Our dealers keep getting the same call from joinery shops and panel cutters: one person has to move boards of up to 50 kg all day, under a low ceiling. I want a floor-standing vacuum lifting arm, guided by hand. It picks a board's top face anywhere from 150 mm to 1,350 mm above the floor in one stroke, between 1.2 m and 2 m from where it stands, round at least 270 degrees. The smallest board is 500 x 450 mm and airtight. Full load should rise at 0.4 m/s or better. The operator must be able to let go at any height with any weight and have it stay, with nothing to set. When the arm is parked, a 15 N push at the head shouldn't move it.

The lowest ceiling is 2.65 m. Many shops have a crane or a door track over the bay, so at the push of a button the whole machine must duck below 1.8 m within 20 seconds. The floor is good concrete and may be drilled. There is 400 V three-phase with 3.7 kW to spare, and shop air at 6 bar. People work beside it, so aim for 75 dB(A) at the operator.

It needs a CE mark: a 125% test load, a grip of at least twice the load, and no dropped board in a power cut (sinking slowly is fine). Dealers bring it in one van, so keep it under 400 kg in all. We'll sell about 120 a year at a list price near 16,000 euros, which leaves about 8,000 to build one.

---

The load is 50 kg, and I allow 12 kg for whatever holds it: 62 x 9.81 = 608 N. At 2.2 m that is 1.34 kN m on the column. A jib of some 80 kg with its mass about 1 m out adds 0.78, so I design the column for 2.1 kN m, in any direction.

A loose base 1.2 m square would need 2,100 / (0.6 x 9.81) = 357 kg standing on it, load included, just to balance, and over 500 kg with a margin. That breaks the 400 kg limit, so the base is a 480 mm plate held by eight M16 anchors.

**One vacuum, and a tube that won't fit**

A hoist with a separate gripper needs two systems and two controls. A vacuum lift tube does both jobs with one pump, which suits the price. A side-channel blower gives perhaps 30 kPa and would need a 161 mm bore (608 / 0.030 = 20,300 mm2), with a larger pulley and heavier arms. A dry vane pump limited to 70 kPa needs less: a 120 mm bore has 11,310 mm2, so full load takes 54 kPa and the 125% test 65 kPa.

A tube with 1,500 mm of stroke closes to about 740 mm. Hung under the jib's tip, it puts the arm's top at 1,350 + 526 for the head + 740 + 95 for the arm = 2,711 mm, through the ceiling. So the tube lies behind the outer arm and turns down over a pulley. Its top is then at 2,267 mm, or 2,367 with the column fully up. Laying it on top of the arm instead would cost about 50 mm.

The pulley is 260 mm across, with a 64 mm groove radius for the 126 mm tube. Its axle is overhung from two cheeks and takes about 0.9 kN. The pulley is turned from nylon, which grows with warmth and damp. It therefore grips its bearings by 0.2 mm, and the far bearing stops on a steel spacer, not on the nylon.

**Reaching in and out**

A single arm with a trolley would sweep its full length at every turn. Two links fold: 995 mm to the elbow and 1,202 to the hanging tube, which runs 138 mm to one side. Straight, they reach 2,201 mm. Folded to the stops at 129 degrees, the head comes in to 863 mm on one side and 1,084 on the other.

The inner arm is 114 x 4 tube at 2.0 kN m / 36,700 mm3 = 54 N/mm2, and the outer 95 x 4 at 1.0 kN m / 25,000 = 40. Both are S355. The shoulder turns on two 30212 tapered roller bearings on a fixed 60 mm spindle. Bending at its step is 2.1 kN m / 21,200 mm3 = 99 N/mm2, and some 210 with the fillet's notch effect, against about 300 for quenched and tempered 42CrMo4 in reversed bending. The elbow has two 30208 bearings on a 40 mm pin.

The slew stops at 316 degrees, so hose and conduit can bow round the shoulder and no rotary joint is needed. An air-applied pad brake on a disc parks each pivot, and its valve opens when the power fails. With 750 N and friction of 0.4, the shoulder holds 750 x 0.4 x 0.16 = 48 N m and the elbow 30.

**Ducking**

A fixed column can't duck. An 89 x 7 mast therefore slides 800 mm in a 200 mm square column, on two size 25 profile rails with four blocks. With the mast up its lower end stands at 866 mm and the column ends at 1,120, so there is little room to spread the blocks. They sit 130 mm apart and share 2.1 / 0.13 = 16 kN, about 8 kN each, against a static rating of about 36. The tube alone sees 2.1 kN m / 34,300 mm3 = 61 N/mm2.

A screw inside the mast would be buried under the jib. A rack on the mast's front lets the whole drive bolt on from outside. Mast, jib and load weigh about 2.1 kN. The 60:1 worm gearbox gives 68 N m on a 24 mm pitch radius, 2.8 kN, or 2.5 after a tenth for friction. Full load asks for 2.1 x 24 / 0.9 = 56 N m, so the motor gives about 56 / (60 x 0.6) = 1.6 N m of its 2.4. At 1,430 rpm the mast runs at 60 mm/s. The motor has a holding brake, and the mast moves only while a button is held.

**Letting go of any weight**

The usual tube lifter bleeds air all the time and has to be trimmed to each load. I bring the pump's vacuum down to the head in a stretch hose inside the lift tube, and two springs centre a hand sleeve with every way shut. Pushed up 8 mm, the sleeve lifts a poppet to the pump. Pulled down, it uncovers three 2.5 mm ports one after another. Whatever hangs there stays when the hand leaves, but for a creep through the fits. A check valve at the arm shuts if the pump stops.

The six pads share the tube's vacuum through the hollow stem. They have seven times its area (6 x 13,480 against 11,310 mm2), so the grip always exceeds the lift. A slide valve in the head cuts the pads off and vents them. A small piston locks that slide above about 5 kPa, less than even the empty head needs, so a hanging board can't be released. The piston moves on 1.3 N (5 kPa on 269 mm2), which the drag of a sliding seal could use up, so a rubber ring in its underside seals it only where it lands.

**Building 120 a year**

At this volume moulds and castings don't pay. The structure is laser-cut plate and sawn tube, welded. What must be true is machined after welding: rail grooves, guide seats, bearing seats. Many head parts are turned aluminium, and the hand sleeve is anodised. The grip is 42CrMo4, because all the load hangs on it. The one mould is for the nitrile pad lip, 720 a year. Motor, gearbox, bearings, tube, pump and switchgear are bought.

The pump stands in a foam-lined plywood case made with stock flight-case fittings, with its own fan and an exhaust hose through the wall. The case and its stand stay within 965 mm of the column's axis, inside the working ring.

The 45 mm main hose runs from case to column, through two clips on the inner arm, and bows out behind the elbow for the fold. The brakes' air climbs in a conduit with slack for the slew. No electric cable reaches the head.

The column is assembled lying down: mast in, guide plates bolted, drive pushed into mesh. Shoulder, elbow, pulley, tube and head follow, then the cabinet and case. Grease nipples serve the blocks, shoulder and elbow. A worn pad unscrews whole, with a hexagon key holding its plunger.

**Check against the brief**

- Payload: met by calculation, 54 kPa of 70.
- Test load: to be tested. It takes 65 kPa, which leaves only 5 for bending the tube over the pulley. If that takes more, the relief valve must be set higher.
- Height of pick: met in travel; whether the head hangs plumb at 1,350 is to be measured. With the mast up, the pads go from 41 mm to 1,513 at their lowest rim, past 150 and 1,350.
- Reach and slew: met, 1,084 to 2,201 mm at the worse fold for 1,200 to 2,000, and 316 degrees for 270.
- Smallest board: met, the pads cover 445 x 375 mm of its 500 x 450.
- Ceiling and ducking: met, 2,367 mm of 2,650 at most, and 1,567 of 1,800 after 13 s of 20.
- Lifting speed: to be tested. The poppet's 41 mm2 at about 150 m/s passes 6.2 l/s, or 0.54 m/s.
- Staying put, any weight: missed as drawn, since with every way shut the pump can't make up the fits' leakage, and the 10 mm/s I expect in a power cut comes with the power on too, 600 mm a minute. Before release the sleeve needs seals and stiffer springs, since today's push it back with under 3 N where the ports shut (1.4 N/mm over 2 mm). Still to be worked out are a seal that crosses the ports' edges without wearing, springs that beat its drag and don't tire the hand, and a longer fit on the grip: with the sleeve fully up, only 2 mm of it is left below the slot for the pin, too little for a seal. A test must then show that the creep stops and that sleeve and lock both still spring back.
- Parking: to be tested. 48 N m at 2.2 m is 22 N, if friction holds at 0.4.
- Grip: met, at least seven times the load against two.
- Power cut: to be tested. I expect the board to stay gripped and creep down at about 10 mm/s.
- Supply: met. The pump's 2.2 kW at an efficiency of 0.85 takes 2.6, the mast's motor at most 0.5, fan and controls 0.1: 3.2 kW together, of 3.7. Shop air works only the brakes.
- Noise: to be tested.
- All-day running: to be tested. The fan's free 800 m3/h removes 2.6 kW at a rise of 10 K, but the grilles throttle it, so the cased pump must run a full shift.
- CE mark: open until the test load and the power cut have been tried, and the risk assessment and technical file are complete.
- Mass: met, estimated at 310 to 360 kg of 400. With the jib off, nothing is over 1.5 m long, so one van takes it.
- Cost: not costed; quotes and shop hours must be added up against 8,000 euros. The single vacuum, stock gearbox, welded plate and single mould serve it.

Weak spots: the closed tube is stiff, so a fully raised head stands 8.5 degrees off plumb until some tube is let out. How much must be measured: if it's over the 190 mm out at 1,350, the mast must rise further. The guide blocks are close together, so play there is magnified 17 times at the head, and they must be ordered preloaded. A full pull on the sleeve lowers 50 kg at an estimated 0.43 m/s, which the operator has to meter. Six ports would make it 0.85 m/s, too fast beside feet and hands, but with three the empty head sinks at only about 0.12 m/s. Whether 0.43 is slow enough is for the risk assessment; if not, the ports must shrink. The model below still has the sleeve's weak springs and lacks its seals.

design.py (build123d, millimetres) builds the pieces and their assembly, and ends with product, the parts list, where each made piece names the folder of its shop programs. Its other words: bodies: what moves as one, the first standing still; joins: how the copies of a body hold; joints: a tree, each at 0 in the pose drawn; stops: copies that meet at the end of a range; couples: gears, screws, belts and cables; followers: pushed along until they touch; springs: their two ends; cables: drawn only; order: each copy with the way it comes from, and how far; show: about six seconds of the product at work; stands: false if it is held, hung or bolted down; mounted: what a wall, door or bench holds; yearly: how many are made in a year; spec: the ratings, loads, sizes and flows of such a product; drives: what moves each axis; tools: tool points with their payload; unit: two parts of one bought reducer or screw. Part 1 of 6:

FILE: design.py
"""Vacuum tube lifter, 50 kg: powered telescopic column, two-link jib, lift tube over a pulley, six-pad frame and a cased blower."""

import math

from build123d import *


RIGHT, LEFT, BACK, FRONT, UP, DOWN = (1, 0, 0), (-1, 0, 0), (0, 1, 0), (0, -1, 0), (0, 0, 1), (0, 0, -1)
SIDES = (-1, 1)
ON_FLOOR = (Align.CENTER, Align.CENTER, Align.MIN)
PITCH = {4: 0.7, 5: 0.8, 6: 1, 8: 1.25, 10: 1.5, 12: 1.75, 16: 2}
CLEAR = {4: 4.5, 5: 5.5, 6: 6.6, 8: 9, 10: 11, 12: 13.5, 16: 17.5}
SINK, SINK_DEPTH = {4: 9.6, 6: 14.4}, {4: 0.32, 6: 0.48}  # countersinks for ISO 10642, and how far the heads lie under the face


def corners(x, y):
    return [(sx * x, sy * y) for sx in SIDES for sy in SIDES]


def polar(radius, degrees):
    return radius * math.cos(math.radians(degrees)), radius * math.sin(math.radians(degrees))


def ring_of(circle, count, start=0):
    return [polar(circle / 2, start + 360 * k / count) for k in range(count)]


# A turned piece is a pair of lists, outside and bore, of (diameter, z) or (diameter, z, chamfer), with z rising.

# Base and column
BASE, BASE_T = 480, 16
ANCHOR_SPAN, ANCHOR_HOLE = 205, 18  # M16 floor anchors
ANCHORS = corners(ANCHOR_SPAN, ANCHOR_SPAN) + ring_of(2 * ANCHOR_SPAN, 4)
LEVELLERS = corners(170, 180)
COLUMN, COLUMN_WALL, COLUMN_R, COLUMN_TOP = 200, 6, 12, 1120
FACE = COLUMN / 2
GUSSET_W, GUSSET_H, GUSSET_T, GUSSET_LAND, GUSSET_OFFSET = 135, 290, 5, 10, 75
ACCESS, ACCESS_Z = (100, 96), 208  # an open hand hole to the buffer; the mast passes it only while a button is held
WINDOW_R = 9
STRAP, STRAP_T = (400, 40), 8
BUFFER_D, BUFFER_H = 100, 45
WELD_NUTS = {10: (17, 8, 12.5, 1.15), 16: (24, 13, 18.8, 1.8)}  # DIN 929: flats, height, hole for the collar and the collar's height
COVER_Z, COVER_T, COVER_GAP, LUG, LUG_T, LUG_Y = 1098, 2, 3, 24, 6, 70  # finger guard round the mast, sunk in the column's top
COLUMN_EARTH, EARTH_LUG_T = (30, 350), 2  # x and z of the earth screw in the rear wall

# Mast, guides and limits
MAST_D, MAST_WALL = 89, 7
MAST_DOWN, MAST_UP = 700, 100
MAST_FOOT, MAST_FOOT_T, FOOT_THREAD = (152, 40), 5, 9  # covers the rails' ends, so that the blocks can't run off
MAST_BOTTOM, MAST_TOP = BASE_T + BUFFER_H + MAST_FOOT_T + MAST_DOWN, 1964
PAD_W, PAD_STOCK, SEAT = 30, 14, 54  # SEAT: mast axis to the milled floor of a pad
PAD_T = SEAT - MAST_D / 2
SEAT_RUN_OUT, SEAT_R = 12, 11.5  # a seat is milled past the end of its rail or rack, between shoulders that take the side load
RAIL_PAD_L, RIB_REACH, RIB_T = MAST_TOP - MAST_BOTTOM, 35, 16  # rail pads and two ribs carry the jib's moment past the flange's weld
RAIL_L, RAIL_W, RAIL_H = 1180, 23, 22  # size 25 profile rail
RAIL_HOLES = [20 + 60 * k for k in range(20)]
BLOCK_L, BLOCK_W, BLOCK_H, BLOCK_HOLES = 84, 70, 36, corners(28.5, 22.5)
GUIDE_Z, BLOCK_SPACING = 977, 130
GUIDE_PLATE, GUIDE_T, PACKER = (145, 230), 10, (80, 200)
GUIDE_SEAT_L, GUIDE_SEAT_DEPTH = GUIDE_PLATE[1] + 4, 1  # faced on the welded column
PACKER_STOCK, PACKER_T = 10, FACE - GUIDE_SEAT_DEPTH - SEAT - BLOCK_H  # each packer is milled to the gap measured on its column
BLOCK_GREASE, GREASE_HOLE = [(0, s * BLOCK_SPACING / 2) for s in SIDES], 4  # a nipple feeds each block through its packer
BLOCK_BOLTS = [(x, y + s * BLOCK_SPACING / 2) for s in SIDES for x, y in BLOCK_HOLES]
GUIDE_BOLTS = [(s * 58, y) for s in SIDES for y in (-95, 0, 95)]
FLAG, FLAG_T, FLAG_Z = [(-60, 72), (-60, 42), (-30, 28), (20, 28), (20, 72)], 20, (MAST_BOTTOM, 1830)
MAST_STOP_Z = MAST_BOTTOM + FLAG_T + MAST_UP + 16 / 2  # M16 bolt against pull-out
TOP_LIMIT, LOW_LIMIT, SENSOR_GAP = (-40, 875), (57, 1140), 3  # (x, z) in the rear wall; (y, z) over the left wall
SENSOR_PLATE, SENSOR_PLATE_T, SENSOR_EYE = (40, 58), 4, 13
COLUMN_CLIP = (-70, 1067)

# Rack and pinion
MODULE, TEETH, PRESSURE_ANGLE, BACKLASH = 2, 24, 20, 0.1
PITCH_R = MODULE * TEETH / 2
RACK, RACK_L, RACK_PAD_L, RACK_SCREW_X = 24, 1125, 1147, -4
RACK_HOLES = [62.5 + 125 * k for k in range(9)]
RACK_DOWELS = (500,)  # the pad's shoulder sets the mesh, and one dowel takes the thrust
RACK_LINE = RACK / 2 - MODULE
PINION_X, PINION_Z, PINION_W = RACK_LINE + PITCH_R, 967, 26
RACK_GAP = (PINION_Z - MAST_BOTTOM) % (math.pi * MODULE)
PINION_Y = -SEAT - 1

# Mast drive: size 050 worm gearbox and 80 mm servo motor
DRIVE_WINDOW = 84
DRIVE_PLATE, DRIVE_T = (-84, 64, -141, 131), 12  # left, right, bottom and top, from the pinion's axis; the play of its bolts sets the mesh
DRIVE_BOLTS = [(s * 32, z) for s in SIDES for z in (-122, 117)]
GEARBOX_BOLTS, GEARBOX_W, GEARBOX_SPIGOT, WORM_OFFSET, WORM_RATIO = ring_of(85, 4, 45), 87, 2.5, 50, 60
HOUSING_SEAT, HOUSING_T = 60, 12
PINION_HOUSING = ([(HOUSING_SEAT, 0, 0.8), (HOUSING_SEAT, DRIVE_T), (110, DRIVE_T, 0.5), (110, DRIVE_T + HOUSING_T, 0.5)],
                  [(46.98, 0, 0.8), (46.98, 12), (41, 12), (41, 21), (70, 21), (70, DRIVE_T + HOUSING_T, 0.5)])  # 6005 bearing, M7; Ø70 gearbox spigot
GEARBOX_Y = -(FACE + DRIVE_T + HOUSING_T + GEARBOX_W / 2)
PINION_L, KEY, KEY_DEPTH, KEY_Z = 157, (8, 7, 70), 4, 112  # DIN 6885 key
PINION_SHAFT = ([(MODULE * (TEETH + 2), 0, 0.5), (MODULE * (TEETH + 2), PINION_W, 0.5), (32, PINION_W), (32, FACE + PINION_Y), (25, FACE + PINION_Y), (25, PINION_L, 1)], [])
PINION_SPACER = ([(31, 0, 0.3), (31, HOUSING_T - GEARBOX_SPIGOT, 0.3)], [(25.1, 0, 0.3), (25.1, HOUSING_T - GEARBOX_SPIGOT, 0.3)])
END_WASHER_T, END_THREAD = 4, 22
END_WASHER = ([(33, 0, 0.3), (33, END_WASHER_T, 0.5)], [(CLEAR[10], 0), (CLEAR[10], END_WASHER_T)])
MOTOR, MOTOR_L, MOTOR_FACE, MOTOR_BOLTS = 80, 158, 90, ring_of(90, 4, 45)
GEARBOX_FOOT, FOOT_HOLE, FOOT_HOLES = 60, 8.5, corners(35, 35)  # wheel's axis to the foot, and the holes in it
COIL_CENTRE, COIL_SIZE, COIL_TURNS, TIE_BORE, TIE_W, TIE_T = (84, -203, 728), (92, 152), 4, 38, 4.8, 1.2  # spare motor cable, tied up under the gearbox
COIL_TIES, HANGER_DROP = [((166, 765), 90), ((146, 838), 120)], 37  # (x, z) and slope of each tie

# Shoulder
# The spindle's head is screwed up against its flange, and clears the disc and the floor of the mast flange's recess
FLANGE_D, FLANGE_T, SHOULDER_BOLTS, SPINDLE_SEAT = 250, 20, ring_of(205, 12, 15), 70
SPINDLE_HEAD, SPINDLE_HEAD_T, SPINDLE_SCREWS, SPINDLE_COUNTERBORE = 108, 15, ring_of(92, 12), (15, 8.6)
FACING, HEAD_RECESS = 1, 5
MAST_FLANGE_T = FLANGE_T - FACING
MAST_FLANGE = ([(FLANGE_D, 0), (FLANGE_D, MAST_FLANGE_T)], [(SPINDLE_SEAT, 0), (SPINDLE_SEAT, MAST_FLANGE_T - HEAD_RECESS), (SPINDLE_HEAD, MAST_FLANGE_T - HEAD_RECESS), (SPINDLE_HEAD, MAST_FLANGE_T, 0.8)])
SPINDLE_FLANGE = ([(FLANGE_D, 0), (FLANGE_D, FLANGE_T)], [(SPINDLE_HEAD + 2, 0), (SPINDLE_HEAD + 2, FACING), (SPINDLE_SEAT, FACING, 0.8), (SPINDLE_SEAT, FLANGE_T, 0.8)])
DISC_D, DISC_T = 400, 10
DISC_Z = MAST_TOP + MAST_FLANGE_T
SPINDLE_Z, SPINDLE_L, SPINDLE_STEP, SPINDLE_FILLET = DISC_Z + DISC_T + FACING - SPINDLE_HEAD_T, 217, 49, 2
SPINDLE = ([(SPINDLE_HEAD - 0.1, 0, 1), (SPINDLE_HEAD - 0.1, SPINDLE_HEAD_T, 0.5), (SPINDLE_SEAT + 0.08, SPINDLE_HEAD_T), (SPINDLE_SEAT + 0.08, 34), (SPINDLE_SEAT, 35),
            (SPINDLE_SEAT, SPINDLE_STEP, 0.5), (60, SPINDLE_STEP), (60, 196), (57, 196), (57, 200), (60, 200), (60, SPINDLE_L, 1.5)], [])  # 30212 bearings; M60x2 for a KM12 nut
TAB_SLOT = (8, 4, 24)  # width, depth and length for the MB12 washer's tab
HUB_D, HUB_Z, HUB_H, HUB_SEAT = 150, 2016, 168, (35.75, 140.25)
HUB = ([(HUB_D, 0, 1), (HUB_D, HUB_H, 1)], [(109.95, 0, 1), (109.95, HUB_SEAT[0]), (102, HUB_SEAT[0]), (102, HUB_SEAT[1]), (109.95, HUB_SEAT[1]), (109.95, HUB_H, 1)])  # cups in P7
CAP_SPIGOT, CAP_H, CAP_SCREWS = 4, 34, ring_of(132, 4, 45)
HUB_CAP = ([(109.85, 0, 1), (109.85, CAP_SPIGOT), (160, CAP_SPIGOT, 1.5), (160, CAP_H, 3)], [(100, 0, 0.5), (100, 22), (10, 22), (10, CAP_H)])
SHOULDER_BEARING, ELBOW_BEARING = (60, 110, 23.75, 22, 19, 2), (40, 80, 19.75, 18, 16, 1.5)  # bore, outside, overall, cone and cup widths, and the bore's corner
BRAKE_D, BRAKE_RADIUS, BRAKE_GAP = 46, 160, 1.5
BRACKET_W, BRACKET_T, BRACKET_BEND, BRACKET_WEB, BRACKET_TOE, BRACKET_Z = 60, 5, 5, 133, 184, (2049, 2135)
BRACKET_START, BRAKE_SCREWS = 68, [(-BRAKE_RADIUS - 4, s * 11) for s in SIDES]
STAY_Z, STAY_T = 2057, 10  # ties the bracket's foot to the hub, to take the slew stop's blow
BRACKET_RIB_T = 5  # closes the bracket between its top and the stay
STOP_PLATE_L, STOP_PLATE_T, STOP_PLATE_X = 56, 12, -156  # under the bracket's foot; its edges meet the slew stop
SLEW_RADIUS, SLEW_STOP_AT, SLEW_POST_D, SLEEVE_BORE, SLEEVE_D, SLEEVE_H = 165, 86, 35, 34.2, 64, 60  # slew stop; the sleeve is stretched over its post

# Inner arm and clevis
SHOULDER_POSE, INNER_L, INNER_D, INNER_WALL, INNER_Z = -10, 995, 114, 4, 2120
INNER_START = 47
ARM_GUSSET, ARM_GUSSET_T = (54, 33), 10
CONDUIT_CLIPS, HOSE_CLIPS, TEE_X, TEE_BRANCH = (110, 475, 735), (200, 360), 156, 32
CLEVIS_W, CLEVIS_T, CLEVIS_DEPTH, CLEVIS_Z = 140, 15, 129, (2046, 2207)  # depth: elbow axis to the back plate; z: between the jaws
INNER_END = INNER_L - CLEVIS_DEPTH - CLEVIS_T
ELBOW_BRAKE, BRAKE_LOBE_R, BRAKE_THREAD = polar(100, 57), 24, 24
VENT = 8

# Elbow
# The pin hangs by its head on the upper jaw, and its shoulder bears on the upper cone; the nut sets the preload through a sleeve that slides in the lower jaw
PIN_D, PIN_Z, PIN_L, PIN_JOURNAL, PIN_HEAD_Z, PIN_SCREWS, JAW_BORE, JAW_CHAMFER = 40, 2004, 232, (54, 190), 218, ring_of(61, 3), 50, 1
ELBOW_PIN = ([(36, 0, 1.2), (36, 26), (33.6, 26), (33.6, 29), (PIN_D - 0.05, 29, 1), (PIN_D - 0.05, PIN_JOURNAL[0] - 1), (PIN_D, PIN_JOURNAL[0]), (PIN_D, PIN_JOURNAL[1]),
              (JAW_BORE - 0.05, PIN_JOURNAL[1], 1), (JAW_BORE - 0.05, PIN_HEAD_Z), (80, PIN_HEAD_Z, 0.5), (80, PIN_L, 4)], [])  # M36x1.5
GREASE_WAY, GREASE_OUT = (9, 92), (4, 86)  # diameter and depth along the pin; diameter and height of the cross hole
ELBOW_NUT_H, NUT_GAP, CONE_INSET = 25, 1, 13
ELBOW_NUT = ([(76, 0, 9), (76, ELBOW_NUT_H, 1)], [(36, 0), (36, ELBOW_NUT_H)])
SPANNER_HOLES, NUT_LOCK_Z = ring_of(47, 2), 16
BARREL_D, BARREL_Z, BARREL_H, BARREL_SEAT = 127, 2051, 151, (27.75, 123.25)
BARREL = ([(BARREL_D, 0, 1), (BARREL_D, BARREL_H, 1)], [(79.95, 0, 1), (79.95, BARREL_SEAT[0]), (72, BARREL_SEAT[0]), (72, BARREL_SEAT[1]), (79.95, BARREL_SEAT[1]), (79.95, BARREL_H, 1)])  # 30208 cups in P7
ELBOW_SPACER_H = CONE_INSET + CLEVIS_T + NUT_GAP
ELBOW_SPACER = ([(JAW_BORE - 0.05, 0, 0.5), (JAW_BORE - 0.05, ELBOW_SPACER_H, 1)], [(PIN_D, 0, 0.5), (PIN_D, ELBOW_SPACER_H, 0.5)])
ELBOW_DISC_D, ELBOW_DISC_Z = 250, 2077

# Outer arm, pulley and guard; x runs from the elbow's axis
OUTER_D, OUTER_WALL, OUTER_Z, OUTER_START, OUTER_END, END_CAP_T = 95, 4, 2143, 41, 1048, 4
STOP_PAD, STOP_PAD_X, STOP_PAD_FACE, STOP_PAD_EDGE, STOP_PAD_SCREWS = (64, 42), 137, 57, 43, (-16, 16)
AXLE_X, AXLE_Z, CHEEK_T, CHEEK_BORES = 1007, 2061, 10, (25, 30)
NEAR_CHEEK = [(-114, 87, 3), (43, 87, 3), (43, -50, 24), (-42, -50, 24)]  # corners and their radii, from the axle
FAR_CHEEK = [(-114, 87, 3), (52, 87, 3), (104, -14, 26), (-36, -68, 32)]
TUBE_Y, TUBE_D, TUBE_BORE = 138, 126, 120
PULLEY_D, PULLEY_W, GROOVE_ROOT, GROOVE_R, PULLEY_SEAT = 260, 134, 80, 64, 20
PULLEY_BORE, PULLEY_END_ROOM = 51.8, 1  # nylon grows with warmth and damp, so it grips its bearings by 0.2, and the far one stops on the spacer, clear of its shoulder
PULLEY_SHOULDER = PULLEY_W - PULLEY_SEAT - PULLEY_END_ROOM
PULLEY = ([(PULLEY_D, 0, 1), (PULLEY_D, PULLEY_W, 1)],
          [(PULLEY_BORE, 0, 1), (PULLEY_BORE, PULLEY_SEAT), (44, PULLEY_SEAT), (44, PULLEY_SHOULDER), (PULLEY_BORE, PULLEY_SHOULDER), (PULLEY_BORE, PULLEY_W, 1)])  # 6205 bearings
AXLE_Y, AXLE_L = -OUTER_D / 2 - CHEEK_T + 1, 255.5
AXLE = ([(25, 0, 1), (25, 9), (30, 9, 1), (30, 114), (40, 114, 0.5), (40, 125, 1), (32, 125), (32, 132.5), (25, 132.5), (25, AXLE_L, 1)], [])
PULLEY_SPACER = ([(32, 0, 0.5), (32, PULLEY_W - 2 * PULLEY_SEAT, 0.5)], [(26, 0), (26, PULLEY_W - 2 * PULLEY_SEAT)])
AXLE_WASHER_T = 5
AXLE_WASHER = ([(54, 0, 0.3), (54, AXLE_WASHER_T, 1.5)], [(CLEAR[10], 0), (CLEAR[10], AXLE_WASHER_T)])
HOOP_D, HOOP_ANGLE, HOOP_START, HOOP_END, HOOP_BOW = 20, 28, 42, 135, 177  # distances from the axle
HOOP_R = TUBE_Y - OUTER_D / 2 + HOOP_D / 2


def band_grooves(start):
    """Two grooves in a spigot, into which a band squeezes the lift tube."""
    return [(TUBE_BORE - less, start + z) for rise in (2, 9) for less, z in ((0, rise), (2, rise), (2, rise + 3), (0, rise + 3))]


# Tube anchor with its check valve
ANCHOR_PLATE, ANCHOR_PLATE_T, ANCHOR_PLATE_X, ANCHOR_PLATE_Y = (120, 205), 20, 456, 82
ANCHOR_X, ANCHOR_Z, ANCHOR_D, ANCHOR_L = 340, 2165, 86, 217
ANCHOR_FLAT = OUTER_Z + OUTER_D / 2 - ANCHOR_Z
ANCHOR_BOLTS, SPIGOT_BOLTS, TEST_PORT_Z, TEST_THREAD = corners(40, 25), ring_of(74, 4, 45), 83, 20
TUBE_ANCHOR = ([(38, 0, 1), (38, 45), (ANCHOR_D, 45, 2), (ANCHOR_D, ANCHOR_L, 0.5)], [(32, 0, 0.5), (32, 183), (60, 183), (60, ANCHOR_L, 1)])  # tail for a hose of 38 bore
SPIGOT_PILOT, SPIGOT_FLOOR, SPIGOT_NECK, SPIGOT_BAND, SPIGOT_L = 8, 20, 53, 67, 118
FEED_SEAT, FEED_SEAT_Z = 48, 10
TUBE_SPIGOT = ([(59.9, 0, 0.5), (59.9, 2.6), (56.8, 2.6), (56.8, 5.3), (59.9, 5.3), (59.9, SPIGOT_PILOT), (TUBE_D, SPIGOT_PILOT, 1.5), (TUBE_D, SPIGOT_NECK), (TUBE_BORE, SPIGOT_NECK),
                *band_grooves(SPIGOT_BAND), (TUBE_BORE, SPIGOT_L, 2)],
               [(0, FEED_SEAT_Z), (FEED_SEAT, FEED_SEAT_Z), (FEED_SEAT, SPIGOT_FLOOR, 0.5), (110, SPIGOT_FLOOR), (110, SPIGOT_L, 0.5)])
SPIGOT_X = ANCHOR_X + ANCHOR_L - SPIGOT_PILOT
VALVE_PORTS, VALVE_PORT_D, CHECK_TRAVEL, CHECK_H, CHECK_POCKET = ring_of(32, 6), 12, 8, 17, 9
CHECK_DISC = ([(16, 0, 0.5), (16, CHECK_H - 3), (48, CHECK_H - 3, 0.5), (48, CHECK_H)], [(10.5, 0), (10.5, CHECK_POCKET), (8.2, CHECK_POCKET), (8.2, CHECK_H)])
CHECK_SPRING = dict(wire=0.6, outer=10, active_coils=8, free_length=22, fitted_length=CHECK_TRAVEL + CHECK_POCKET)
# A stretch hose inside the lift tube takes the blower's vacuum to the head; its tail stands out of the spigot, so that a driver reaches the band
FEED_HOSE, FEED_BORE, FEED_CUFF, FEED_BAND, FEED_TAIL_L, FEED_WAY = 31, 25, (32, 28), 9, 130, 19
FEED_TAIL = ([(FEED_SEAT + 0.08, -8, 0.8), (FEED_SEAT + 0.08, 0), (54, 0), (54, 4), (FEED_BORE, 16), (FEED_BORE, FEED_TAIL_L, 1)], [(43, -8), (43, 0), (FEED_WAY, 10), (FEED_WAY, FEED_TAIL_L)])
TUBE_RISE, TUBE_RISE_R, NECK_R = 680, 300, 90
LIFT_STROKE = 1500

# Control head
HEAD_X, HEAD_Z, HEAD_TILT = 1261, 1561, 8.5
CUFF_Z, CUFF_H, NECK_H, CUP_Z, CUP_FLOOR, CUP_BAND, HOVER_X = 350, 49, 11, 305, 28, 64, 29
MOUTH_Z, CUP_RECESS = CUFF_Z + CUFF_H + NECK_H, (38, 9)
VALVE_CUP = ([(84, 0, 3), (98, 35), (98, 40), (TUBE_D, 40, 1), (TUBE_D, CUFF_Z - CUP_Z), (TUBE_BORE, CUFF_Z - CUP_Z), *band_grooves(CUP_BAND), (TUBE_BORE, 90, 2)],
             [(CUP_RECESS[0], 0), CUP_RECESS, (25, CUP_RECESS[1]), (25, CUP_FLOOR), (76, CUP_FLOOR), (76, 47), (112, 47), (112, 90, 0.5)])
HOVER_THREAD, HOVER_NOSE, AIR_TUBE = 12, 42, 6
# The grip is one hollow stem from the swivel's nut (M20x1) to the cup (M25x1.5), and carries the whole load
# While the pads are on, they and the lift tube share its bore, so the tube can't pull harder than the pads hold
GRIP_Z, GRIP_JOURNAL, GRIP_COLLAR, GRIP_L, GRIP_BORE, GRIP_MOUTH, SLEEVE_FIT = 86, (20, 11, 41), 150, 256, 14, 18, 28
GRIP_SHOULDER, RELEASE_SEAT, GRIP_THROAT = CUP_Z + CUP_RECESS[1] - GRIP_Z, 30, (12, 70, 96)  # the release valve's rod crosses the throat
GRIP_SLIDE = (SLEEVE_FIT - 0.03, GRIP_COLLAR, GRIP_SHOULDER)
GRIP = ([(20, 0, 0.7), (20, 9), (18.5, 9), (18.5, 11), (20, 11), (20, 41), (24, 41, 0.3), (24, 64), (RELEASE_SEAT - 1, 64), (RELEASE_SEAT + 0.05, 66), (RELEASE_SEAT + 0.05, 99), (32, 99), (32, 102),
         (18, 102), (18, 141), (32, 141), (32, GRIP_COLLAR), (GRIP_SLIDE[0], GRIP_COLLAR), (GRIP_SLIDE[0], GRIP_SHOULDER, 0.3), (22.8, GRIP_SHOULDER), (22.8, GRIP_SHOULDER + 3), (25, GRIP_SHOULDER + 3), (25, GRIP_L, 1)],
        [(GRIP_BORE, 0), (GRIP_BORE, GRIP_THROAT[1]), (GRIP_THROAT[0], GRIP_THROAT[1]), (GRIP_THROAT[0], GRIP_THROAT[2]), (GRIP_BORE, GRIP_THROAT[2]),
         (GRIP_BORE, GRIP_COLLAR), (GRIP_MOUTH, GRIP_COLLAR), (GRIP_MOUTH, GRIP_L)])  # the neck is wide enough for its air way
# Two springs centre the sleeve with every way shut; going down, its edge uncovers three ports one by one, and going up, its pin lifts the poppet
SLEEVE_TRAVEL, SLEEVE_Z, SLEEVE_LAND, SLEEVE_GROOVES, SLEEVE_PIN = 8, 227, (28, 68), (32, 39, 55, 62), (4, 35)
SLEEVE_PIN_BORE = SLEEVE_PIN[0] - 0.02  # the press alone holds the ISO 2338 m6 pin and seals its holes
SLEEVE_L, SLEEVE_PIN_Z = CUP_Z - SLEEVE_Z, sum(SLEEVE_LAND) / 2
AIR_PORT, AIR_PORT_STEPS, PIN_SLOT_W = 2.5, [3.2 + 1.75 * k for k in range(3)], SLEEVE_PIN[0] + 0.2  # the ports' depths under the edge
CONTROL_SLEEVE = ([(36, 0, 1), *[(d, z + rise) for z in SLEEVE_GROOVES for d, rise in ((36, 0), (34.4, 0), (34.4, 2), (36, 2))], (36, SLEEVE_L, 0.5)],
                  [(32.4, 0), (32.4, SLEEVE_LAND[0]), (SLEEVE_FIT, SLEEVE_LAND[0], 0.3), (SLEEVE_FIT, SLEEVE_LAND[1]), (32.4, SLEEVE_LAND[1]), (32.4, SLEEVE_L)])  # finger grooves
SLEEVE_SPRING = dict(wire=1.5, outer=31.8, active_coils=2.5, free_length=31, fitted_length=SLEEVE_Z + SLEEVE_LAND[0] - GRIP_Z - GRIP_COLLAR)

# Lift valve, between the feed hose and the lift tube; it screws onto the grip (M25x1.5) and locks the cup. Its stem is a shoulder screw, and the poppet's cone meters up to 41 mm2
SHOULDER_SCREW = (8, 13, 5.5, 11)  # ISO 7379: shoulder, head, the head's height and the length of its M6 thread
POPPET_STEM_L, POPPET_GAP, POPPET_SEAT, POPPET_THREAD = 90, 1.5, 14, SHOULDER_SCREW[3] + 1.5
POPPET_LIFT, POPPET_STEM_Z = SLEEVE_TRAVEL - POPPET_GAP, SLEEVE_Z + SLEEVE_PIN_Z + SLEEVE_PIN[0] / 2 + POPPET_GAP + SHOULDER_SCREW[2]
POPPET = ([(POPPET_SEAT - 2, 0), (POPPET_SEAT - 0.2, POPPET_LIFT), (18, POPPET_LIFT), (18, 15), (12, 19)], [])
VALVE_Z, VALVE_D, VALVE_H, VALVE_ROOM, VALVE_GUIDE, VALVE_THREADS = CUP_Z + CUP_FLOOR, 38, 82, 23.5, (22, 34), (12, 16)
VALVE_SEAT_Z = POPPET_STEM_Z + POPPET_STEM_L + POPPET_LIFT - VALVE_Z
VALVE_BODY = ([(VALVE_D, 0, 1), (VALVE_D, VALVE_H, 1)],
              [(25, 0), (25, VALVE_THREADS[0]), (VALVE_ROOM, VALVE_THREADS[0]), (VALVE_ROOM, VALVE_GUIDE[0]), (SHOULDER_SCREW[0], VALVE_GUIDE[0]), (SHOULDER_SCREW[0], VALVE_GUIDE[1]), (POPPET_SEAT, VALVE_GUIDE[1]),
               (POPPET_SEAT, VALVE_SEAT_Z), (VALVE_ROOM, VALVE_SEAT_Z), (VALVE_ROOM, VALVE_H - VALVE_THREADS[1]), (25, VALVE_H - VALVE_THREADS[1]), (25, VALVE_H)])
VALVE_WINDOWS = ((9, 4, 17), (10, 2, 40))  # diameter, count and height of the holes from the lift tube to the grip's bore, and to the seat
BYPASS_Z, BYPASS_THREAD, BYPASS_MOUTH = 57, 10, (18, 11)  # the hover valve's elbow, M10x1, with the reach and height of its mouth
VALVE_TAIL_THREAD, VALVE_TAIL_L, VALVE_TAIL_BORE, VALVE_COLLAR, HOOK_HOLE = (-14, -3), 38, 17, (36, 8), (5, 4)
VALVE_TAIL = ([(25, VALVE_TAIL_THREAD[0], 1), (25, VALVE_TAIL_THREAD[1]), (22.8, VALVE_TAIL_THREAD[1]), (22.8, 0), (VALVE_COLLAR[0], 0, 0.5), (*VALVE_COLLAR, 0.5), (FEED_BORE, VALVE_COLLAR[1]), (FEED_BORE, VALVE_TAIL_L, 1)],
              [(VALVE_TAIL_BORE, VALVE_TAIL_THREAD[0]), (VALVE_TAIL_BORE, VALVE_TAIL_L)])
POPPET_SPRING = dict(wire=1, outer=11, active_coils=24, free_length=116, fitted_length=VALVE_Z + VALVE_GUIDE[0] - POPPET_STEM_Z)  # 16 N against 11 N of vacuum

# Release valve, a three-way slide across the grip
# As drawn the pads are off: the rod shuts the throat, and a way under it lets air in to them past the button. Pushed in, the button seals that way and the rod clears the throat
RELEASE_Z, RELEASE_X, RELEASE_L, RELEASE_D, RELEASE_FLAT, RELEASE_FLAT_L, RELEASE_POCKET, RELEASE_TRAVEL = 168, -50, 98, 38, 17, 35, 21, 13
RELEASE_END, RELEASE_WAY, RELEASE_WAY_END, ROD_BORE, RELEASE_VENT = RELEASE_X + RELEASE_L, 22, 31, 16, (10, -35.5)
PAD_VENT, LOCK_SIGNAL = (12, -7), (2, 10)  # diameter, and height over the rod's axis; the signal hole takes the tube's vacuum to the lock
RELEASE_BODY = ([(RELEASE_D, 0, 2), (RELEASE_D, RELEASE_L, 1)],
                [(25.4, 0, 0.5), (25.4, RELEASE_POCKET), (RELEASE_WAY, RELEASE_POCKET), (RELEASE_WAY, RELEASE_WAY_END - RELEASE_X), (ROD_BORE + 0.2, RELEASE_WAY_END - RELEASE_X), (ROD_BORE + 0.2, RELEASE_L, 0.8)])
BUTTON_X, BUTTON_D, BUTTON_SPIGOT, GASKET_T = -85, 25, RELEASE_WAY - 0.2, 1  # the spigot keeps the vent shut within the lock's play
BUTTON_SEAT = RELEASE_X + RELEASE_POCKET - RELEASE_TRAVEL - GASKET_T - BUTTON_X
BUTTON_L = BUTTON_SEAT + 3
RELEASE_BUTTON = ([(12, 0, 1), (BUTTON_D, 18), (BUTTON_D, BUTTON_SEAT), (BUTTON_SPIGOT, BUTTON_SEAT), (BUTTON_SPIGOT, BUTTON_L, 0.5)], [])
RELEASE_CAP_H, RELEASE_CAP_THREAD = 5, 10
RELEASE_CAP = ([(36, 0), (36, 1.5), (32, 4), (22, RELEASE_CAP_H)], [])
# Vacuum lock on the valve's back: over 5 kPa in the lift tube, its piston holds a pin in one of the rod's two grooves; the empty head hangs at 8 kPa
LOCK_X, LOCK_FLAT, LOCK_FLAT_L, LOCK_THREAD, LOCK_PIN, LOCK_PLAY, LOCK_TRAVEL = 24, 17.5, 28, (12, 9), (6, 21), 0.2, 3
LOCK_BORE, LOCK_POCKET, LOCK_FLOOR, LOCK_LEDGE, LOCK_L, BREATHER_THREAD = 18.5, 17, 3, 9, 28, (20, 7)  # the bore is the core of the breather's M20x1.5
LOCK_TAP = BREATHER_THREAD[1] + 2.5
LOCK_CYLINDER = ([(LOCK_THREAD[0], -LOCK_THREAD[1], 0.7), (LOCK_THREAD[0], -2), (10.5, -2), (10.5, 0), (26, 0, 0.5), (26, LOCK_L, 1)],
                 [(LOCK_PIN[0] + LOCK_PLAY, -LOCK_THREAD[1]), (LOCK_PIN[0] + LOCK_PLAY, LOCK_FLOOR), (LOCK_POCKET, LOCK_FLOOR), (LOCK_POCKET, LOCK_LEDGE), (LOCK_BORE, LOCK_LEDGE),
                  (LOCK_BORE, LOCK_L - LOCK_TAP), (BREATHER_THREAD[0], LOCK_L - LOCK_TAP), (BREATHER_THREAD[0], LOCK_L)])
LOCK_PISTON_Z = LOCK_LEDGE + LOCK_TRAVEL
LOCK_SEAL = (18, 14, 1)  # outside, bore and thickness; let into the piston's underside, it closes on the ledge and never drags in the bore
LOCK_PISTON = ([(LOCK_PIN[0], -LOCK_PIN[1], 0.3), (LOCK_PIN[0], 0), (LOCK_SEAL[1], 0), (LOCK_SEAL[1], LOCK_SEAL[2]), (LOCK_BORE - 0.05, LOCK_SEAL[2], 0.2), (LOCK_BORE - 0.05, 5, 0.3), (8, 5), (8, LOCK_L - BREATHER_THREAD[1] - LOCK_PISTON_Z, 0.5)], [])
LOCK_SPRING = dict(wire=0.4, outer=9, active_coils=3.5, free_length=17, fitted_length=LOCK_PISTON_Z - LOCK_FLOOR)
ROD_STEM, ROD_THREAD, ROD_SHOULDER, ROD_RING_X = 8, (6, 10), BUTTON_X + BUTTON_L, 33
ROD_LAND = (ROD_BORE - 0.03, -GRIP_THROAT[0] / 2 - 2, RELEASE_END)
LOCK_GROOVE = 7
ROD_GROOVES = [*[(10, x, LOCK_GROOVE) for x in (LOCK_X - RELEASE_TRAVEL, LOCK_X)], (12.8, ROD_RING_X, 2.7)]  # root, middle and width; the last takes an O-ring, whose friction keeps the rod set
RELEASE_ROD = ([(ROD_THREAD[0], ROD_SHOULDER - ROD_THREAD[1], 0.6), (ROD_THREAD[0], ROD_SHOULDER - 2), (4.6, ROD_SHOULDER - 2), (4.6, ROD_SHOULDER), (ROD_STEM, ROD_SHOULDER), (ROD_STEM, ROD_LAND[1]), (*ROD_LAND[:2], 0.3),
                *[(d, x + s * width / 2) for root, x, width in ROD_GROOVES for d, s in ((ROD_LAND[0], -1), (root, -1), (root, 1), (ROD_LAND[0], 1))], (ROD_LAND[0], RELEASE_END, 0.5)], [])

# Swivel: two 6904 bearings, held apart by a ring and a spacer
SWIVEL_Z, SWIVEL_H, SWIVEL_FLANGE, SWIVEL_FOOT, SWIVEL_BOLTS, SWIVEL_RING_H, SWIVEL_BEARING = 85, 52, 76, 8, ring_of(61, 4, 45), 12, (20, 37, 9)
SWIVEL_PITCH, O_RING_SEAT = SWIVEL_RING_H + SWIVEL_BEARING[2], 1.5
SWIVEL_HOUSING = ([(SWIVEL_FLANGE, 0, 0.5), (SWIVEL_FLANGE, SWIVEL_FOOT, 0.5), (46, SWIVEL_FOOT), (46, SWIVEL_H, 1.5)],
                  [(42, 0), (42, O_RING_SEAT), (37, O_RING_SEAT, 0.3), (37, 2 * SWIVEL_PITCH), (32, 2 * SWIVEL_PITCH), (32, 45), (35, 45), (35, SWIVEL_H, 0.5)])
SWIVEL_RING = ([(36.9, 0, 0.3), (36.9, SWIVEL_RING_H, 0.3)], [(33, 0), (33, SWIVEL_RING_H)])
SWIVEL_SPACER = ([(24, 0, 0.3), (24, SWIVEL_RING_H, 0.3)], [(20.1, 0), (20.1, SWIVEL_RING_H)])

# Suction frame
BEAM, BEAM_WALL, BEAM_R, BEAM_L, BEAM_PORT, PLUG_T = 40, 2, 3, 616, 24, 2
POST_D, POST_WALL, POST_L, TOOL_FLANGE_D, TOOL_FLANGE_T = 35, 3, 57, 110, 8
BRANCH_X, BRANCH_L, END_TAIL_Y, MIDDLE_TAIL_Y, TAIL_HOLE = 115, 118, 76, 36, 16
CUP_PITCH, CUP_ROW, PAD_RAIL, PAD_RAIL_T = 155, 120, (390, 40), 6
HOSE_D, HOSE_BORE, HOSE_RIB, HOSE_PITCH, HOSE_GRIP = 25, 18, 2, 7, 26
HOSE_TAIL = ([(TAIL_HOLE - 0.1, 0), (TAIL_HOLE - 0.1, BEAM_WALL), (HOSE_BORE, BEAM_WALL), (HOSE_BORE, 32, 1)], [(13, 0), (13, 32)])
HOSE_START, HOSE_END = 26, 0  # heights of a hose's mouths on the branch and on the pad's stem
HIGH_LOOP = (36, [(0, 0, 62), (0, -12, 134), (1, 21, 134), (1, 0, 45)])  # bend radius and corners of each hose's run
LOW_LOOP = (30, [(0, 0, 60), (0, 10, 120), (1, 40, 120), (1, 0, 40)])
WIDE_LOOP = (68, [(0, 0, 128), (1, 0, 128)])
GAUGE_X, GAUGE_BOSS_H = 160, 12
GAUGE_BOSS = ([(20, 0), (20, GAUGE_BOSS_H, 1)], [(10, 0), (10, GAUGE_BOSS_H)])  # M10x1

# Sprung suction pads
STEM_Z, STEM_SEAT, STEM_FLANGE, STEM_L, STEM_TRAVEL = -54, 62, 24, 78, 12  # the guide is as long as the pad's rim is far out, so a pad that lands rim first doesn't jam
PAD_GUIDE = ([(17, 0, 0.5), (17, STEM_FLANGE), (26, STEM_FLANGE, 0.5), (26, 28), (17.8, 28), (17.8, 31), (20, 31), (20, 47), (HOSE_BORE, 48), (HOSE_BORE, STEM_L, 0.7)],
             [(12, 0, 0.3), (12, STEM_SEAT), (15, STEM_SEAT), (15, STEM_L)])  # M20x1.5
PLUNGER_THREAD, PLUNGER_BORE, PLUNGER_SOCKET = 14, 6, (8, 6)  # a hexagon key holds the plunger while its pad is screwed on or off
PLUNGER_HEAD_Z = PLUNGER_THREAD + STEM_TRAVEL + STEM_SEAT
PLUNGER_L = PLUNGER_HEAD_Z + 3
PAD_PLUNGER = ([(10, 0, 0.7), (10, 12), (8.6, 12), (8.6, PLUNGER_THREAD), (11.95, PLUNGER_THREAD), (11.95, PLUNGER_HEAD_Z), (14.6, PLUNGER_HEAD_Z), (14.6, PLUNGER_L, 0.3)], [(PLUNGER_BORE, 0), (PLUNGER_BORE, PLUNGER_L)])  # M10x1
PAD_BACK_H, PAD_SPIGOT, PAD_MOUTH = 26, 6, 72
PAD_BACK = ([(104, 0, 0.5), (104, PAD_SPIGOT), (116, PAD_SPIGOT), (116, 18, 4), (24, 18), (24, PAD_BACK_H, 0.5)], [(PAD_MOUTH, 0, 0.5), (PAD_MOUTH, 12), (10, 12), (10, PAD_BACK_H)])
PAD_LIP_H = 30
PAD_LIP = ([(135, 0), (135, 1), (132, 7), (131, 18), (125, 20), (124, 27), (118, PAD_LIP_H)],
           [(131, 0), (120, 13), (118.5, 21), (PAD_MOUTH, 21), (PAD_MOUTH, PAD_LIP_H - PAD_SPIGOT), (104, PAD_LIP_H - PAD_SPIGOT), (104, PAD_LIP_H)])
PAD_RIBS, PAD_RIB_W, PAD_RIB_DRAFT = 16, 6, 2  # the work lands on these ribs, which also brace the skirt
PAD_RIB = [(39, 22), (41, 7), (56, 7), (63, 9), (61, 22)]
PAD_SPRING = dict(wire=1.8, outer=22, active_coils=6, free_length=40, fitted_length=STEM_FLANGE + STEM_TRAVEL)

# Cabinet; x runs across its door, y up and z out from its back
CABINET_W, CABINET_H, CABINET_D, CABINET_Z, SHEET, SHEET_R, RETURN = 400, 500, 225, 595, 1.5, 1.5, 20
DOOR_D, DOOR_GAP, END_FLANGE_W = 21, 3, 356
CABINET_BOLTS, PANEL, PANEL_T, PANEL_SPACER = corners(160, 208), (350, 450), 2, 12
PANEL_SCREWS, PANEL_SPACER_D = corners(160, 180), 12  # the panel has its own welded spacers, and comes out with the cabinet on the column
BUTTON_BOX, BUTTON_BOX_Z, BUTTON_BOX_Y, BUTTON_BOX_SCREWS = (68, 72, 54), 57, (131, 203), (-22, 22)
BUTTON_GLAND = (-20, 40)  # y and z in the near side
GLAND_HOLE, FLOOR_GLANDS = 25.5, [(120, 62), (150, 165), (-50, 70), (-130, 70), (-90, 115)]  # blower, motor, mains, limit switches and brake air; M25
CARRY_HANDLE, CARRY_SCREWS = (85, 113), (-48, 48)
DOOR_BUTTONS, DOOR_SWITCH, DOOR_LOCK, BUTTON_HOLE = [(60 * k, 150) for k in range(-2, 3)], (0, 40), (158, 0), 22.5  # stop, reset, start, off and brakes
HINGE_Y, HINGE_RIVETS = (-160, 160), corners(12, 20)
DIN_ROWS, DIN_L, DIN_X, DIN_SCREWS = (120, -140), 250, 35, (-118, 118)  # TS 35 rails
SERVO_AT, SERVO_SCREWS = (-128, 20), (-80, 80)
EARTH_STUD, CLINCH_HOLE = (-120, -238), 5.4
DUCT_Y, DUCT_SCREWS = -20, (-90, 90)

# Flight case; z runs from its underside
CASE_W, CASE_D, CASE_H, CASE_X, CASE_Y, SPLIT = 580, 800, 580, 565, 5, 496
PLY, FLOOR_PLY, SKIN, ANGLE, FOAM = 9, 12, 1.5, 30, 10
RIM_H, RIM_WEB, RIM_INNER, RIM_RIVET = 26, 5, 12, 17
RIVET, RIVET_HOLE, EDGE_RIVET, CORNER_RIVET, BRACE_RIVETS = 4, 4.1, 21, 45, (22, 38)
POST_RIVETS, CLAMP_Y = (245, 455), (-127, 127)
BALL_R, BALL_INSET = 16.5, 8
HANDLE, HANDLE_DISH, HANDLE_X, HANDLE_Z = (160, 96), (126, 66), 168, 421
HANDLE_RIVETS = corners(71, 34) + [(0, s * 41) for s in SIDES]
LATCH_Y, LATCH_RIVETS = (-260, 260), (-22, 22)
GRILLE, GRILLE_T, GRILLE_Z, GRILLE_HOLE, GRILLE_SCREWS = 148, 10, 253, 116, corners(52.5, 52.5)
VENT_GRILLE, VENT_HOLE, VENT_SCREWS, VENT_Z, INLET_X, OUTLET_Y = 255, 215, corners(85, 85), 225, 110, -60  # for a 225 mm fan, in the rear and left walls
HOSE_PORT, HOSE_PORT_D, CASE_GLAND = (-255, 305), 54, (-235, 165)  # y and z in the left side
BLOWER_AT, BLOWER_FEET, MOUNT_H = (65, -60), corners(135, 85), 25
BLOWER_PORT, BLOWER_EXHAUST, BLOWER_BOX = (-65, 265, 56), (-160, 230, 150), (55, -115, 280)  # the two mouths, and the terminal box's half width, y and top
FILTER_AT, FILTER_FEET = (-160, 60), [(0, s * 45) for s in SIDES]
STAND_W, STAND_D, STAND_ANGLE, STAND_T, LEG_H = 608, 828, 50, 3, 80
FOOT_H, FOOT_FLOOR = 7.5, 2  # rubber feet
CASE_Z = LEG_H + STAND_T + FOOT_H + SKIN

# Hoses and conduits
MAIN_HOSE, MAIN_BORE, MAIN_CUFF, CONDUIT = 45, 38, (47, 40), 16
BASE_CLIPS, BASE_CLIP_Z = (-148, 111), 10.5
JOINER_AT, JOINER_WAY = (589, 127, 2069), (0.54, 0.84, 0)  # the band where two lengths of the main hose meet


def at(point, up=UP, right=None):
    """A place whose z axis points along up."""
    return Location(Plane(origin=point, x_dir=right, z_dir=up))


def contour(outside, bore):
    """The corners (radius, z) of a turned piece's half section: up the outside and down the bore, chamfers cut."""
    inner = list(bore[::-1])
    if not inner or inner[0][1] < outside[-1][1]:
        inner.insert(0, (0, outside[-1][1]))
    if inner[-1][1] > outside[0][1]:
        inner.append((0, outside[0][1]))
    loop = [(Vector(p[0] / 2, p[1]), p[2] if len(p) > 2 else 0) for p in [*outside, *inner]]
    points = []
    for k, (corner, size) in enumerate(loop):
        ends = [corner + (loop[n % len(loop)][0] - corner).normalized() * size for n in (k - 1, k + 1)] if size else [corner]
        points += [(p.X, p.Y) for p in ends]
    return points


def half_section(profile):
    with BuildSketch(Plane.XZ) as section:
        Polygon(*contour(*profile), align=None)
    return section.sketch


def drilled(places, d, depth=None):
    with Locations(*places):
        Hole(d / 2, depth)


def tapped(places, d, depth):
    """Blind threads, with the tap drill three pitches deeper."""
    drilled(places, d, depth)
    drilled(places, round(d - PITCH[d], 1), depth + 3 * PITCH[d])


def on_level(points, z):
    return [(x, y, z) for x, y in points]


def rounded_outline(points):
    with BuildSketch() as outline:
        Polygon(*[p[:2] for p in points], align=None)
        for x, y, radius in points:
            fillet(outline.vertices().sort_by_distance((x, y, 0))[0], radius)
    return outline.sketch


def bent_section(line, thickness, radius, plane):
    """The section of bent sheet about its middle line."""
    with BuildSketch(plane) as section:
        with BuildLine():
            FilletPolyline(*line, radius=radius + thickness / 2)
            offset(amount=thickness / 2, side=Side.BOTH, kind=Kind.ARC)
        make_face()
        for end, inner in ((line[0], line[1]), (line[-1], line[-2])):
            way = (Vector(end) - Vector(inner)).normalized()
            with Locations(Location(Vector(end), math.degrees(math.atan2(way.Y, way.X)))):
                Rectangle(thickness, 2 * thickness, align=(Align.MIN, Align.CENTER), mode=Mode.SUBTRACT)
    return section.sketch


def turned(profile):
    with BuildPart() as piece:
        revolve(half_section(profile), Axis.Z)
    return piece.part


def plate(size, thickness, radius, *hole_sets):
    """A rectangular plate about the origin; each set of holes is (diameter, places)."""
    with BuildPart() as piece:
        with BuildSketch():
            RectangleRounded(*size, radius)
        extrude(amount=thickness)
        for d, places in hole_sets:
            drilled(places, d)
    return piece.part


def disc(d, thickness, *hole_sets):
    with BuildPart() as piece:
        with BuildSketch():
            Circle(d / 2)
        extrude(amount=thickness)
        for hole, places in hole_sets:
            drilled(places, hole)
    return piece.part


def round_tube(d, wall, plane=Plane.XY):
    with BuildSketch(plane) as section:
        Circle(d / 2)
        Circle(d / 2 - wall, mode=Mode.SUBTRACT)
    return section.sketch


def square_tube(size, wall, radius, plane=Plane.XY):
    with BuildSketch(plane) as section:
        RectangleRounded(size, size, radius)
        RectangleRounded(size - 2 * wall, size - 2 * wall, radius - wall, mode=Mode.SUBTRACT)
    return section.sketch


def angle_section(leg, wall, plane=Plane.XY):
    with BuildSketch(plane) as section:
        Polygon((0, 0), (leg, 0), (leg, wall), (wall, wall), (wall, leg), (0, leg), align=None)
    return section.sketch


def coil(spring):
    with BuildPart() as piece:
        extrude(round_tube(spring["outer"], spring["wire"]), spring["fitted_length"])
    return piece.part


CENTRE = [(0, 0)]

# ---------------------------------------------------------------- base and column

COLUMN_WINDOWS = {FRONT: [((0, ACCESS_Z), ACCESS), ((PINION_X, PINION_Z), (DRIVE_WINDOW, DRIVE_WINDOW))],
                  RIGHT: [((0, GUIDE_Z), (PACKER[0] + 1, PACKER[1] + 1))], LEFT: [((0, GUIDE_Z), (PACKER[0] + 1, PACKER[1] + 1))]}
COLUMN_BOLTS = {10: [at((PINION_X + x, -FACE, PINION_Z + z - BASE_T), FRONT) for x, z in DRIVE_BOLTS]
                    + [at((s * FACE, y, GUIDE_Z + z - BASE_T), (s, 0, 0)) for s in SIDES for y, z in GUIDE_BOLTS],
                16: [at((0, FACE, MAST_STOP_Z - BASE_T), BACK)]}  # each has a weld nut behind it
COLUMN_TAPS = [(12, 1, [at((TOP_LIMIT[0], FACE, TOP_LIMIT[1] - BASE_T), BACK)]),
               (5, 0.8, [at((COLUMN_EARTH[0], FACE, COLUMN_EARTH[1] - BASE_T), BACK)]),
               (4, 0.7, [at((COLUMN_CLIP[0], -FACE, COLUMN_CLIP[1] - BASE_T), FRONT)])]

BASE_CLIP_HOLES = [at((x, -BASE / 2, BASE_CLIP_Z), FRONT, UP) for x in BASE_CLIPS]


def make_base_plate():
    with BuildPart() as piece:
        with BuildSketch():
            RectangleRounded(BASE, BASE, 10)
        extrude(amount=BASE_T)
        drilled(ANCHORS, ANCHOR_HOLE)
        drilled(LEVELLERS, 12)
        drilled(CENTRE, 10)
        tapped(BASE_CLIP_HOLES, 4, 10)
    return piece.part


def make_column():
    with BuildPart() as piece:
        extrude(square_tube(COLUMN, COLUMN_WALL, COLUMN_R), COLUMN_TOP - BASE_T)
        for way, windows in COLUMN_WINDOWS.items():
            with BuildSketch(Plane(Vector(way) * FACE, x_dir=Vector(UP).cross(Vector(way)), z_dir=way)):
                for (across, z), size in windows:
                    with Locations((across, z - BASE_T)):
                        RectangleRounded(*size, WINDOW_R)
            extrude(amount=-COLUMN_WALL, mode=Mode.SUBTRACT)
        for d, _, places in COLUMN_TAPS:
            drilled(places, d, COLUMN_WALL)
        for d, places in COLUMN_BOLTS.items():
            drilled(places, WELD_NUTS[d][2], COLUMN_WALL)
        with Locations(*[(s * FACE, 0, GUIDE_Z - BASE_T) for s in SIDES]):
            Box(2 * GUIDE_SEAT_DEPTH, COLUMN, GUIDE_SEAT_L, mode=Mode.SUBTRACT)
    return piece.part


COVER_SCREWS = corners(FACE - COLUMN_WALL - LUG / 2, LUG_Y)


def make_cover_lug():
    return plate((LUG, LUG), LUG_T, 1, (5, CENTRE))


def make_column_cover():
    """The half toward +x, cut out round the mast, its pads, a rail and the rack."""
    inside, pad = FACE - COLUMN_WALL - 1, MAST_D / 2 + PAD_STOCK
    with BuildPart() as piece:
        with BuildSketch():
            RectangleRounded(2 * inside, 2 * inside, COLUMN_R - COLUMN_WALL)
            Circle(MAST_D / 2 + COVER_GAP, mode=Mode.SUBTRACT)
            for reach, width, way in ((pad, PAD_W, 0), (SEAT + RAIL_H, RAIL_W, 0), (pad, PAD_W, -90), (SEAT + RACK, RACK, -90)):
                Rectangle(reach + COVER_GAP, width + 2 * COVER_GAP, rotation=way, align=(Align.MIN, Align.CENTER), mode=Mode.SUBTRACT)
            split(bisect_by=Plane.YZ.offset(0.5))
        extrude(amount=COVER_T)
        drilled([(x, y) for x, y in COVER_SCREWS if x > 0], CLEAR[5])
    return piece.part


def make_gusset():
    with BuildPart() as piece:
        with BuildSketch():
            Polygon((GUSSET_LAND, 0), (GUSSET_W, 0), (GUSSET_W, GUSSET_LAND), (GUSSET_LAND, GUSSET_H), (0, GUSSET_H), (0, GUSSET_LAND), align=None)
        extrude(amount=GUSSET_T)
    return piece.part


STRAP_HOLES = sorted({(x, 0) for x, _ in CABINET_BOLTS})
SENSOR_HOLE = [(0, SENSOR_PLATE[1] / 2 - SENSOR_EYE)]


def make_cabinet_strap():
    return plate(STRAP, STRAP_T, 3, (8, STRAP_HOLES))


def make_sensor_plate():
    return plate(SENSOR_PLATE, SENSOR_PLATE_T, 5, (12, SENSOR_HOLE))


def make_guide_plate():
    return plate(GUIDE_PLATE, GUIDE_T, 12, (CLEAR[8], BLOCK_BOLTS), (CLEAR[10], GUIDE_BOLTS), (10, BLOCK_GREASE))


def make_guide_packer():
    return plate(PACKER, PACKER_T, WINDOW_R, (CLEAR[8], BLOCK_BOLTS), (GREASE_HOLE, BLOCK_GREASE))


# ---------------------------------------------------------------- mast and its drive


RAIL_PAD_HOLES = [(x, 0) for x in RAIL_HOLES]
RACK_PAD_HOLES, RACK_PAD_DOWELS = ([(x, -RACK_SCREW_X) for x in row] for row in (RACK_HOLES, RACK_DOWELS))
# Middle and size of each milled seat: a groove for the rail, and a step behind the rack
RAIL_GROOVE = ((RAIL_L / 2, 0), (RAIL_L + 2 * SEAT_RUN_OUT, RAIL_W + 0.1))
RACK_STEP = ((RACK_L / 2, -RACK / 4), (RACK_L + 2 * SEAT_RUN_OUT, 1.5 * RACK))
FOOT_SCREW_HOLE = at((0, 0, PAD_T / 2), LEFT)
# The pads' holes are drilled on the welded mast, and run on through the tube's wall
MAST_HOLES = {5: [at((s * MAST_D / 2, 0, z), (s, 0, 0)) for s in SIDES for z in RAIL_HOLES] + [at((RACK_SCREW_X, -MAST_D / 2, z), FRONT) for z in RACK_HOLES],
              6: [at((RACK_SCREW_X, -MAST_D / 2, z), FRONT) for z in RACK_DOWELS]}


def make_mast_tube():
    with BuildPart() as piece:
        extrude(round_tube(MAST_D, MAST_WALL), MAST_TOP - MAST_BOTTOM)
        for d, places in MAST_HOLES.items():
            drilled(places, d, MAST_WALL + 2)
    return piece.part


def mast_pad(length, seat, holes):
    middle, size = seat
    with BuildPart() as piece:
        Box(length, PAD_W, PAD_STOCK, align=(Align.MIN, Align.CENTER, Align.MIN))
        with BuildSketch(Plane.XY.offset(PAD_T)):
            with Locations(middle):
                RectangleRounded(*size, SEAT_R)
        extrude(amount=PAD_STOCK, mode=Mode.SUBTRACT)
        drilled(holes, 6)
    return piece.part


def make_rail_pad():
    with BuildPart() as piece:
        add(mast_pad(RAIL_PAD_L, RAIL_GROOVE, RAIL_PAD_HOLES))
        tapped([FOOT_SCREW_HOLE], 4, FOOT_THREAD)
    return piece.part


def make_rack_pad():
    return mast_pad(RACK_PAD_L, RACK_STEP, RACK_PAD_HOLES + RACK_PAD_DOWELS)


def make_mast_rib():
    """Runs from the height of the rack pad's end up to the flange; its corner clears the flange's weld."""
    height = MAST_TOP - MAST_BOTTOM - RACK_PAD_L
    with BuildPart() as piece:
        with BuildSketch():
            Polygon((0, 0), (PAD_STOCK, 0), (RIB_REACH, height), (6, height), (0, height - 6), align=None)
        extrude(amount=RIB_T)
    return piece.part


FOOT_SCREWS = [(s * (SEAT - PAD_T / 2), 0) for s in SIDES]
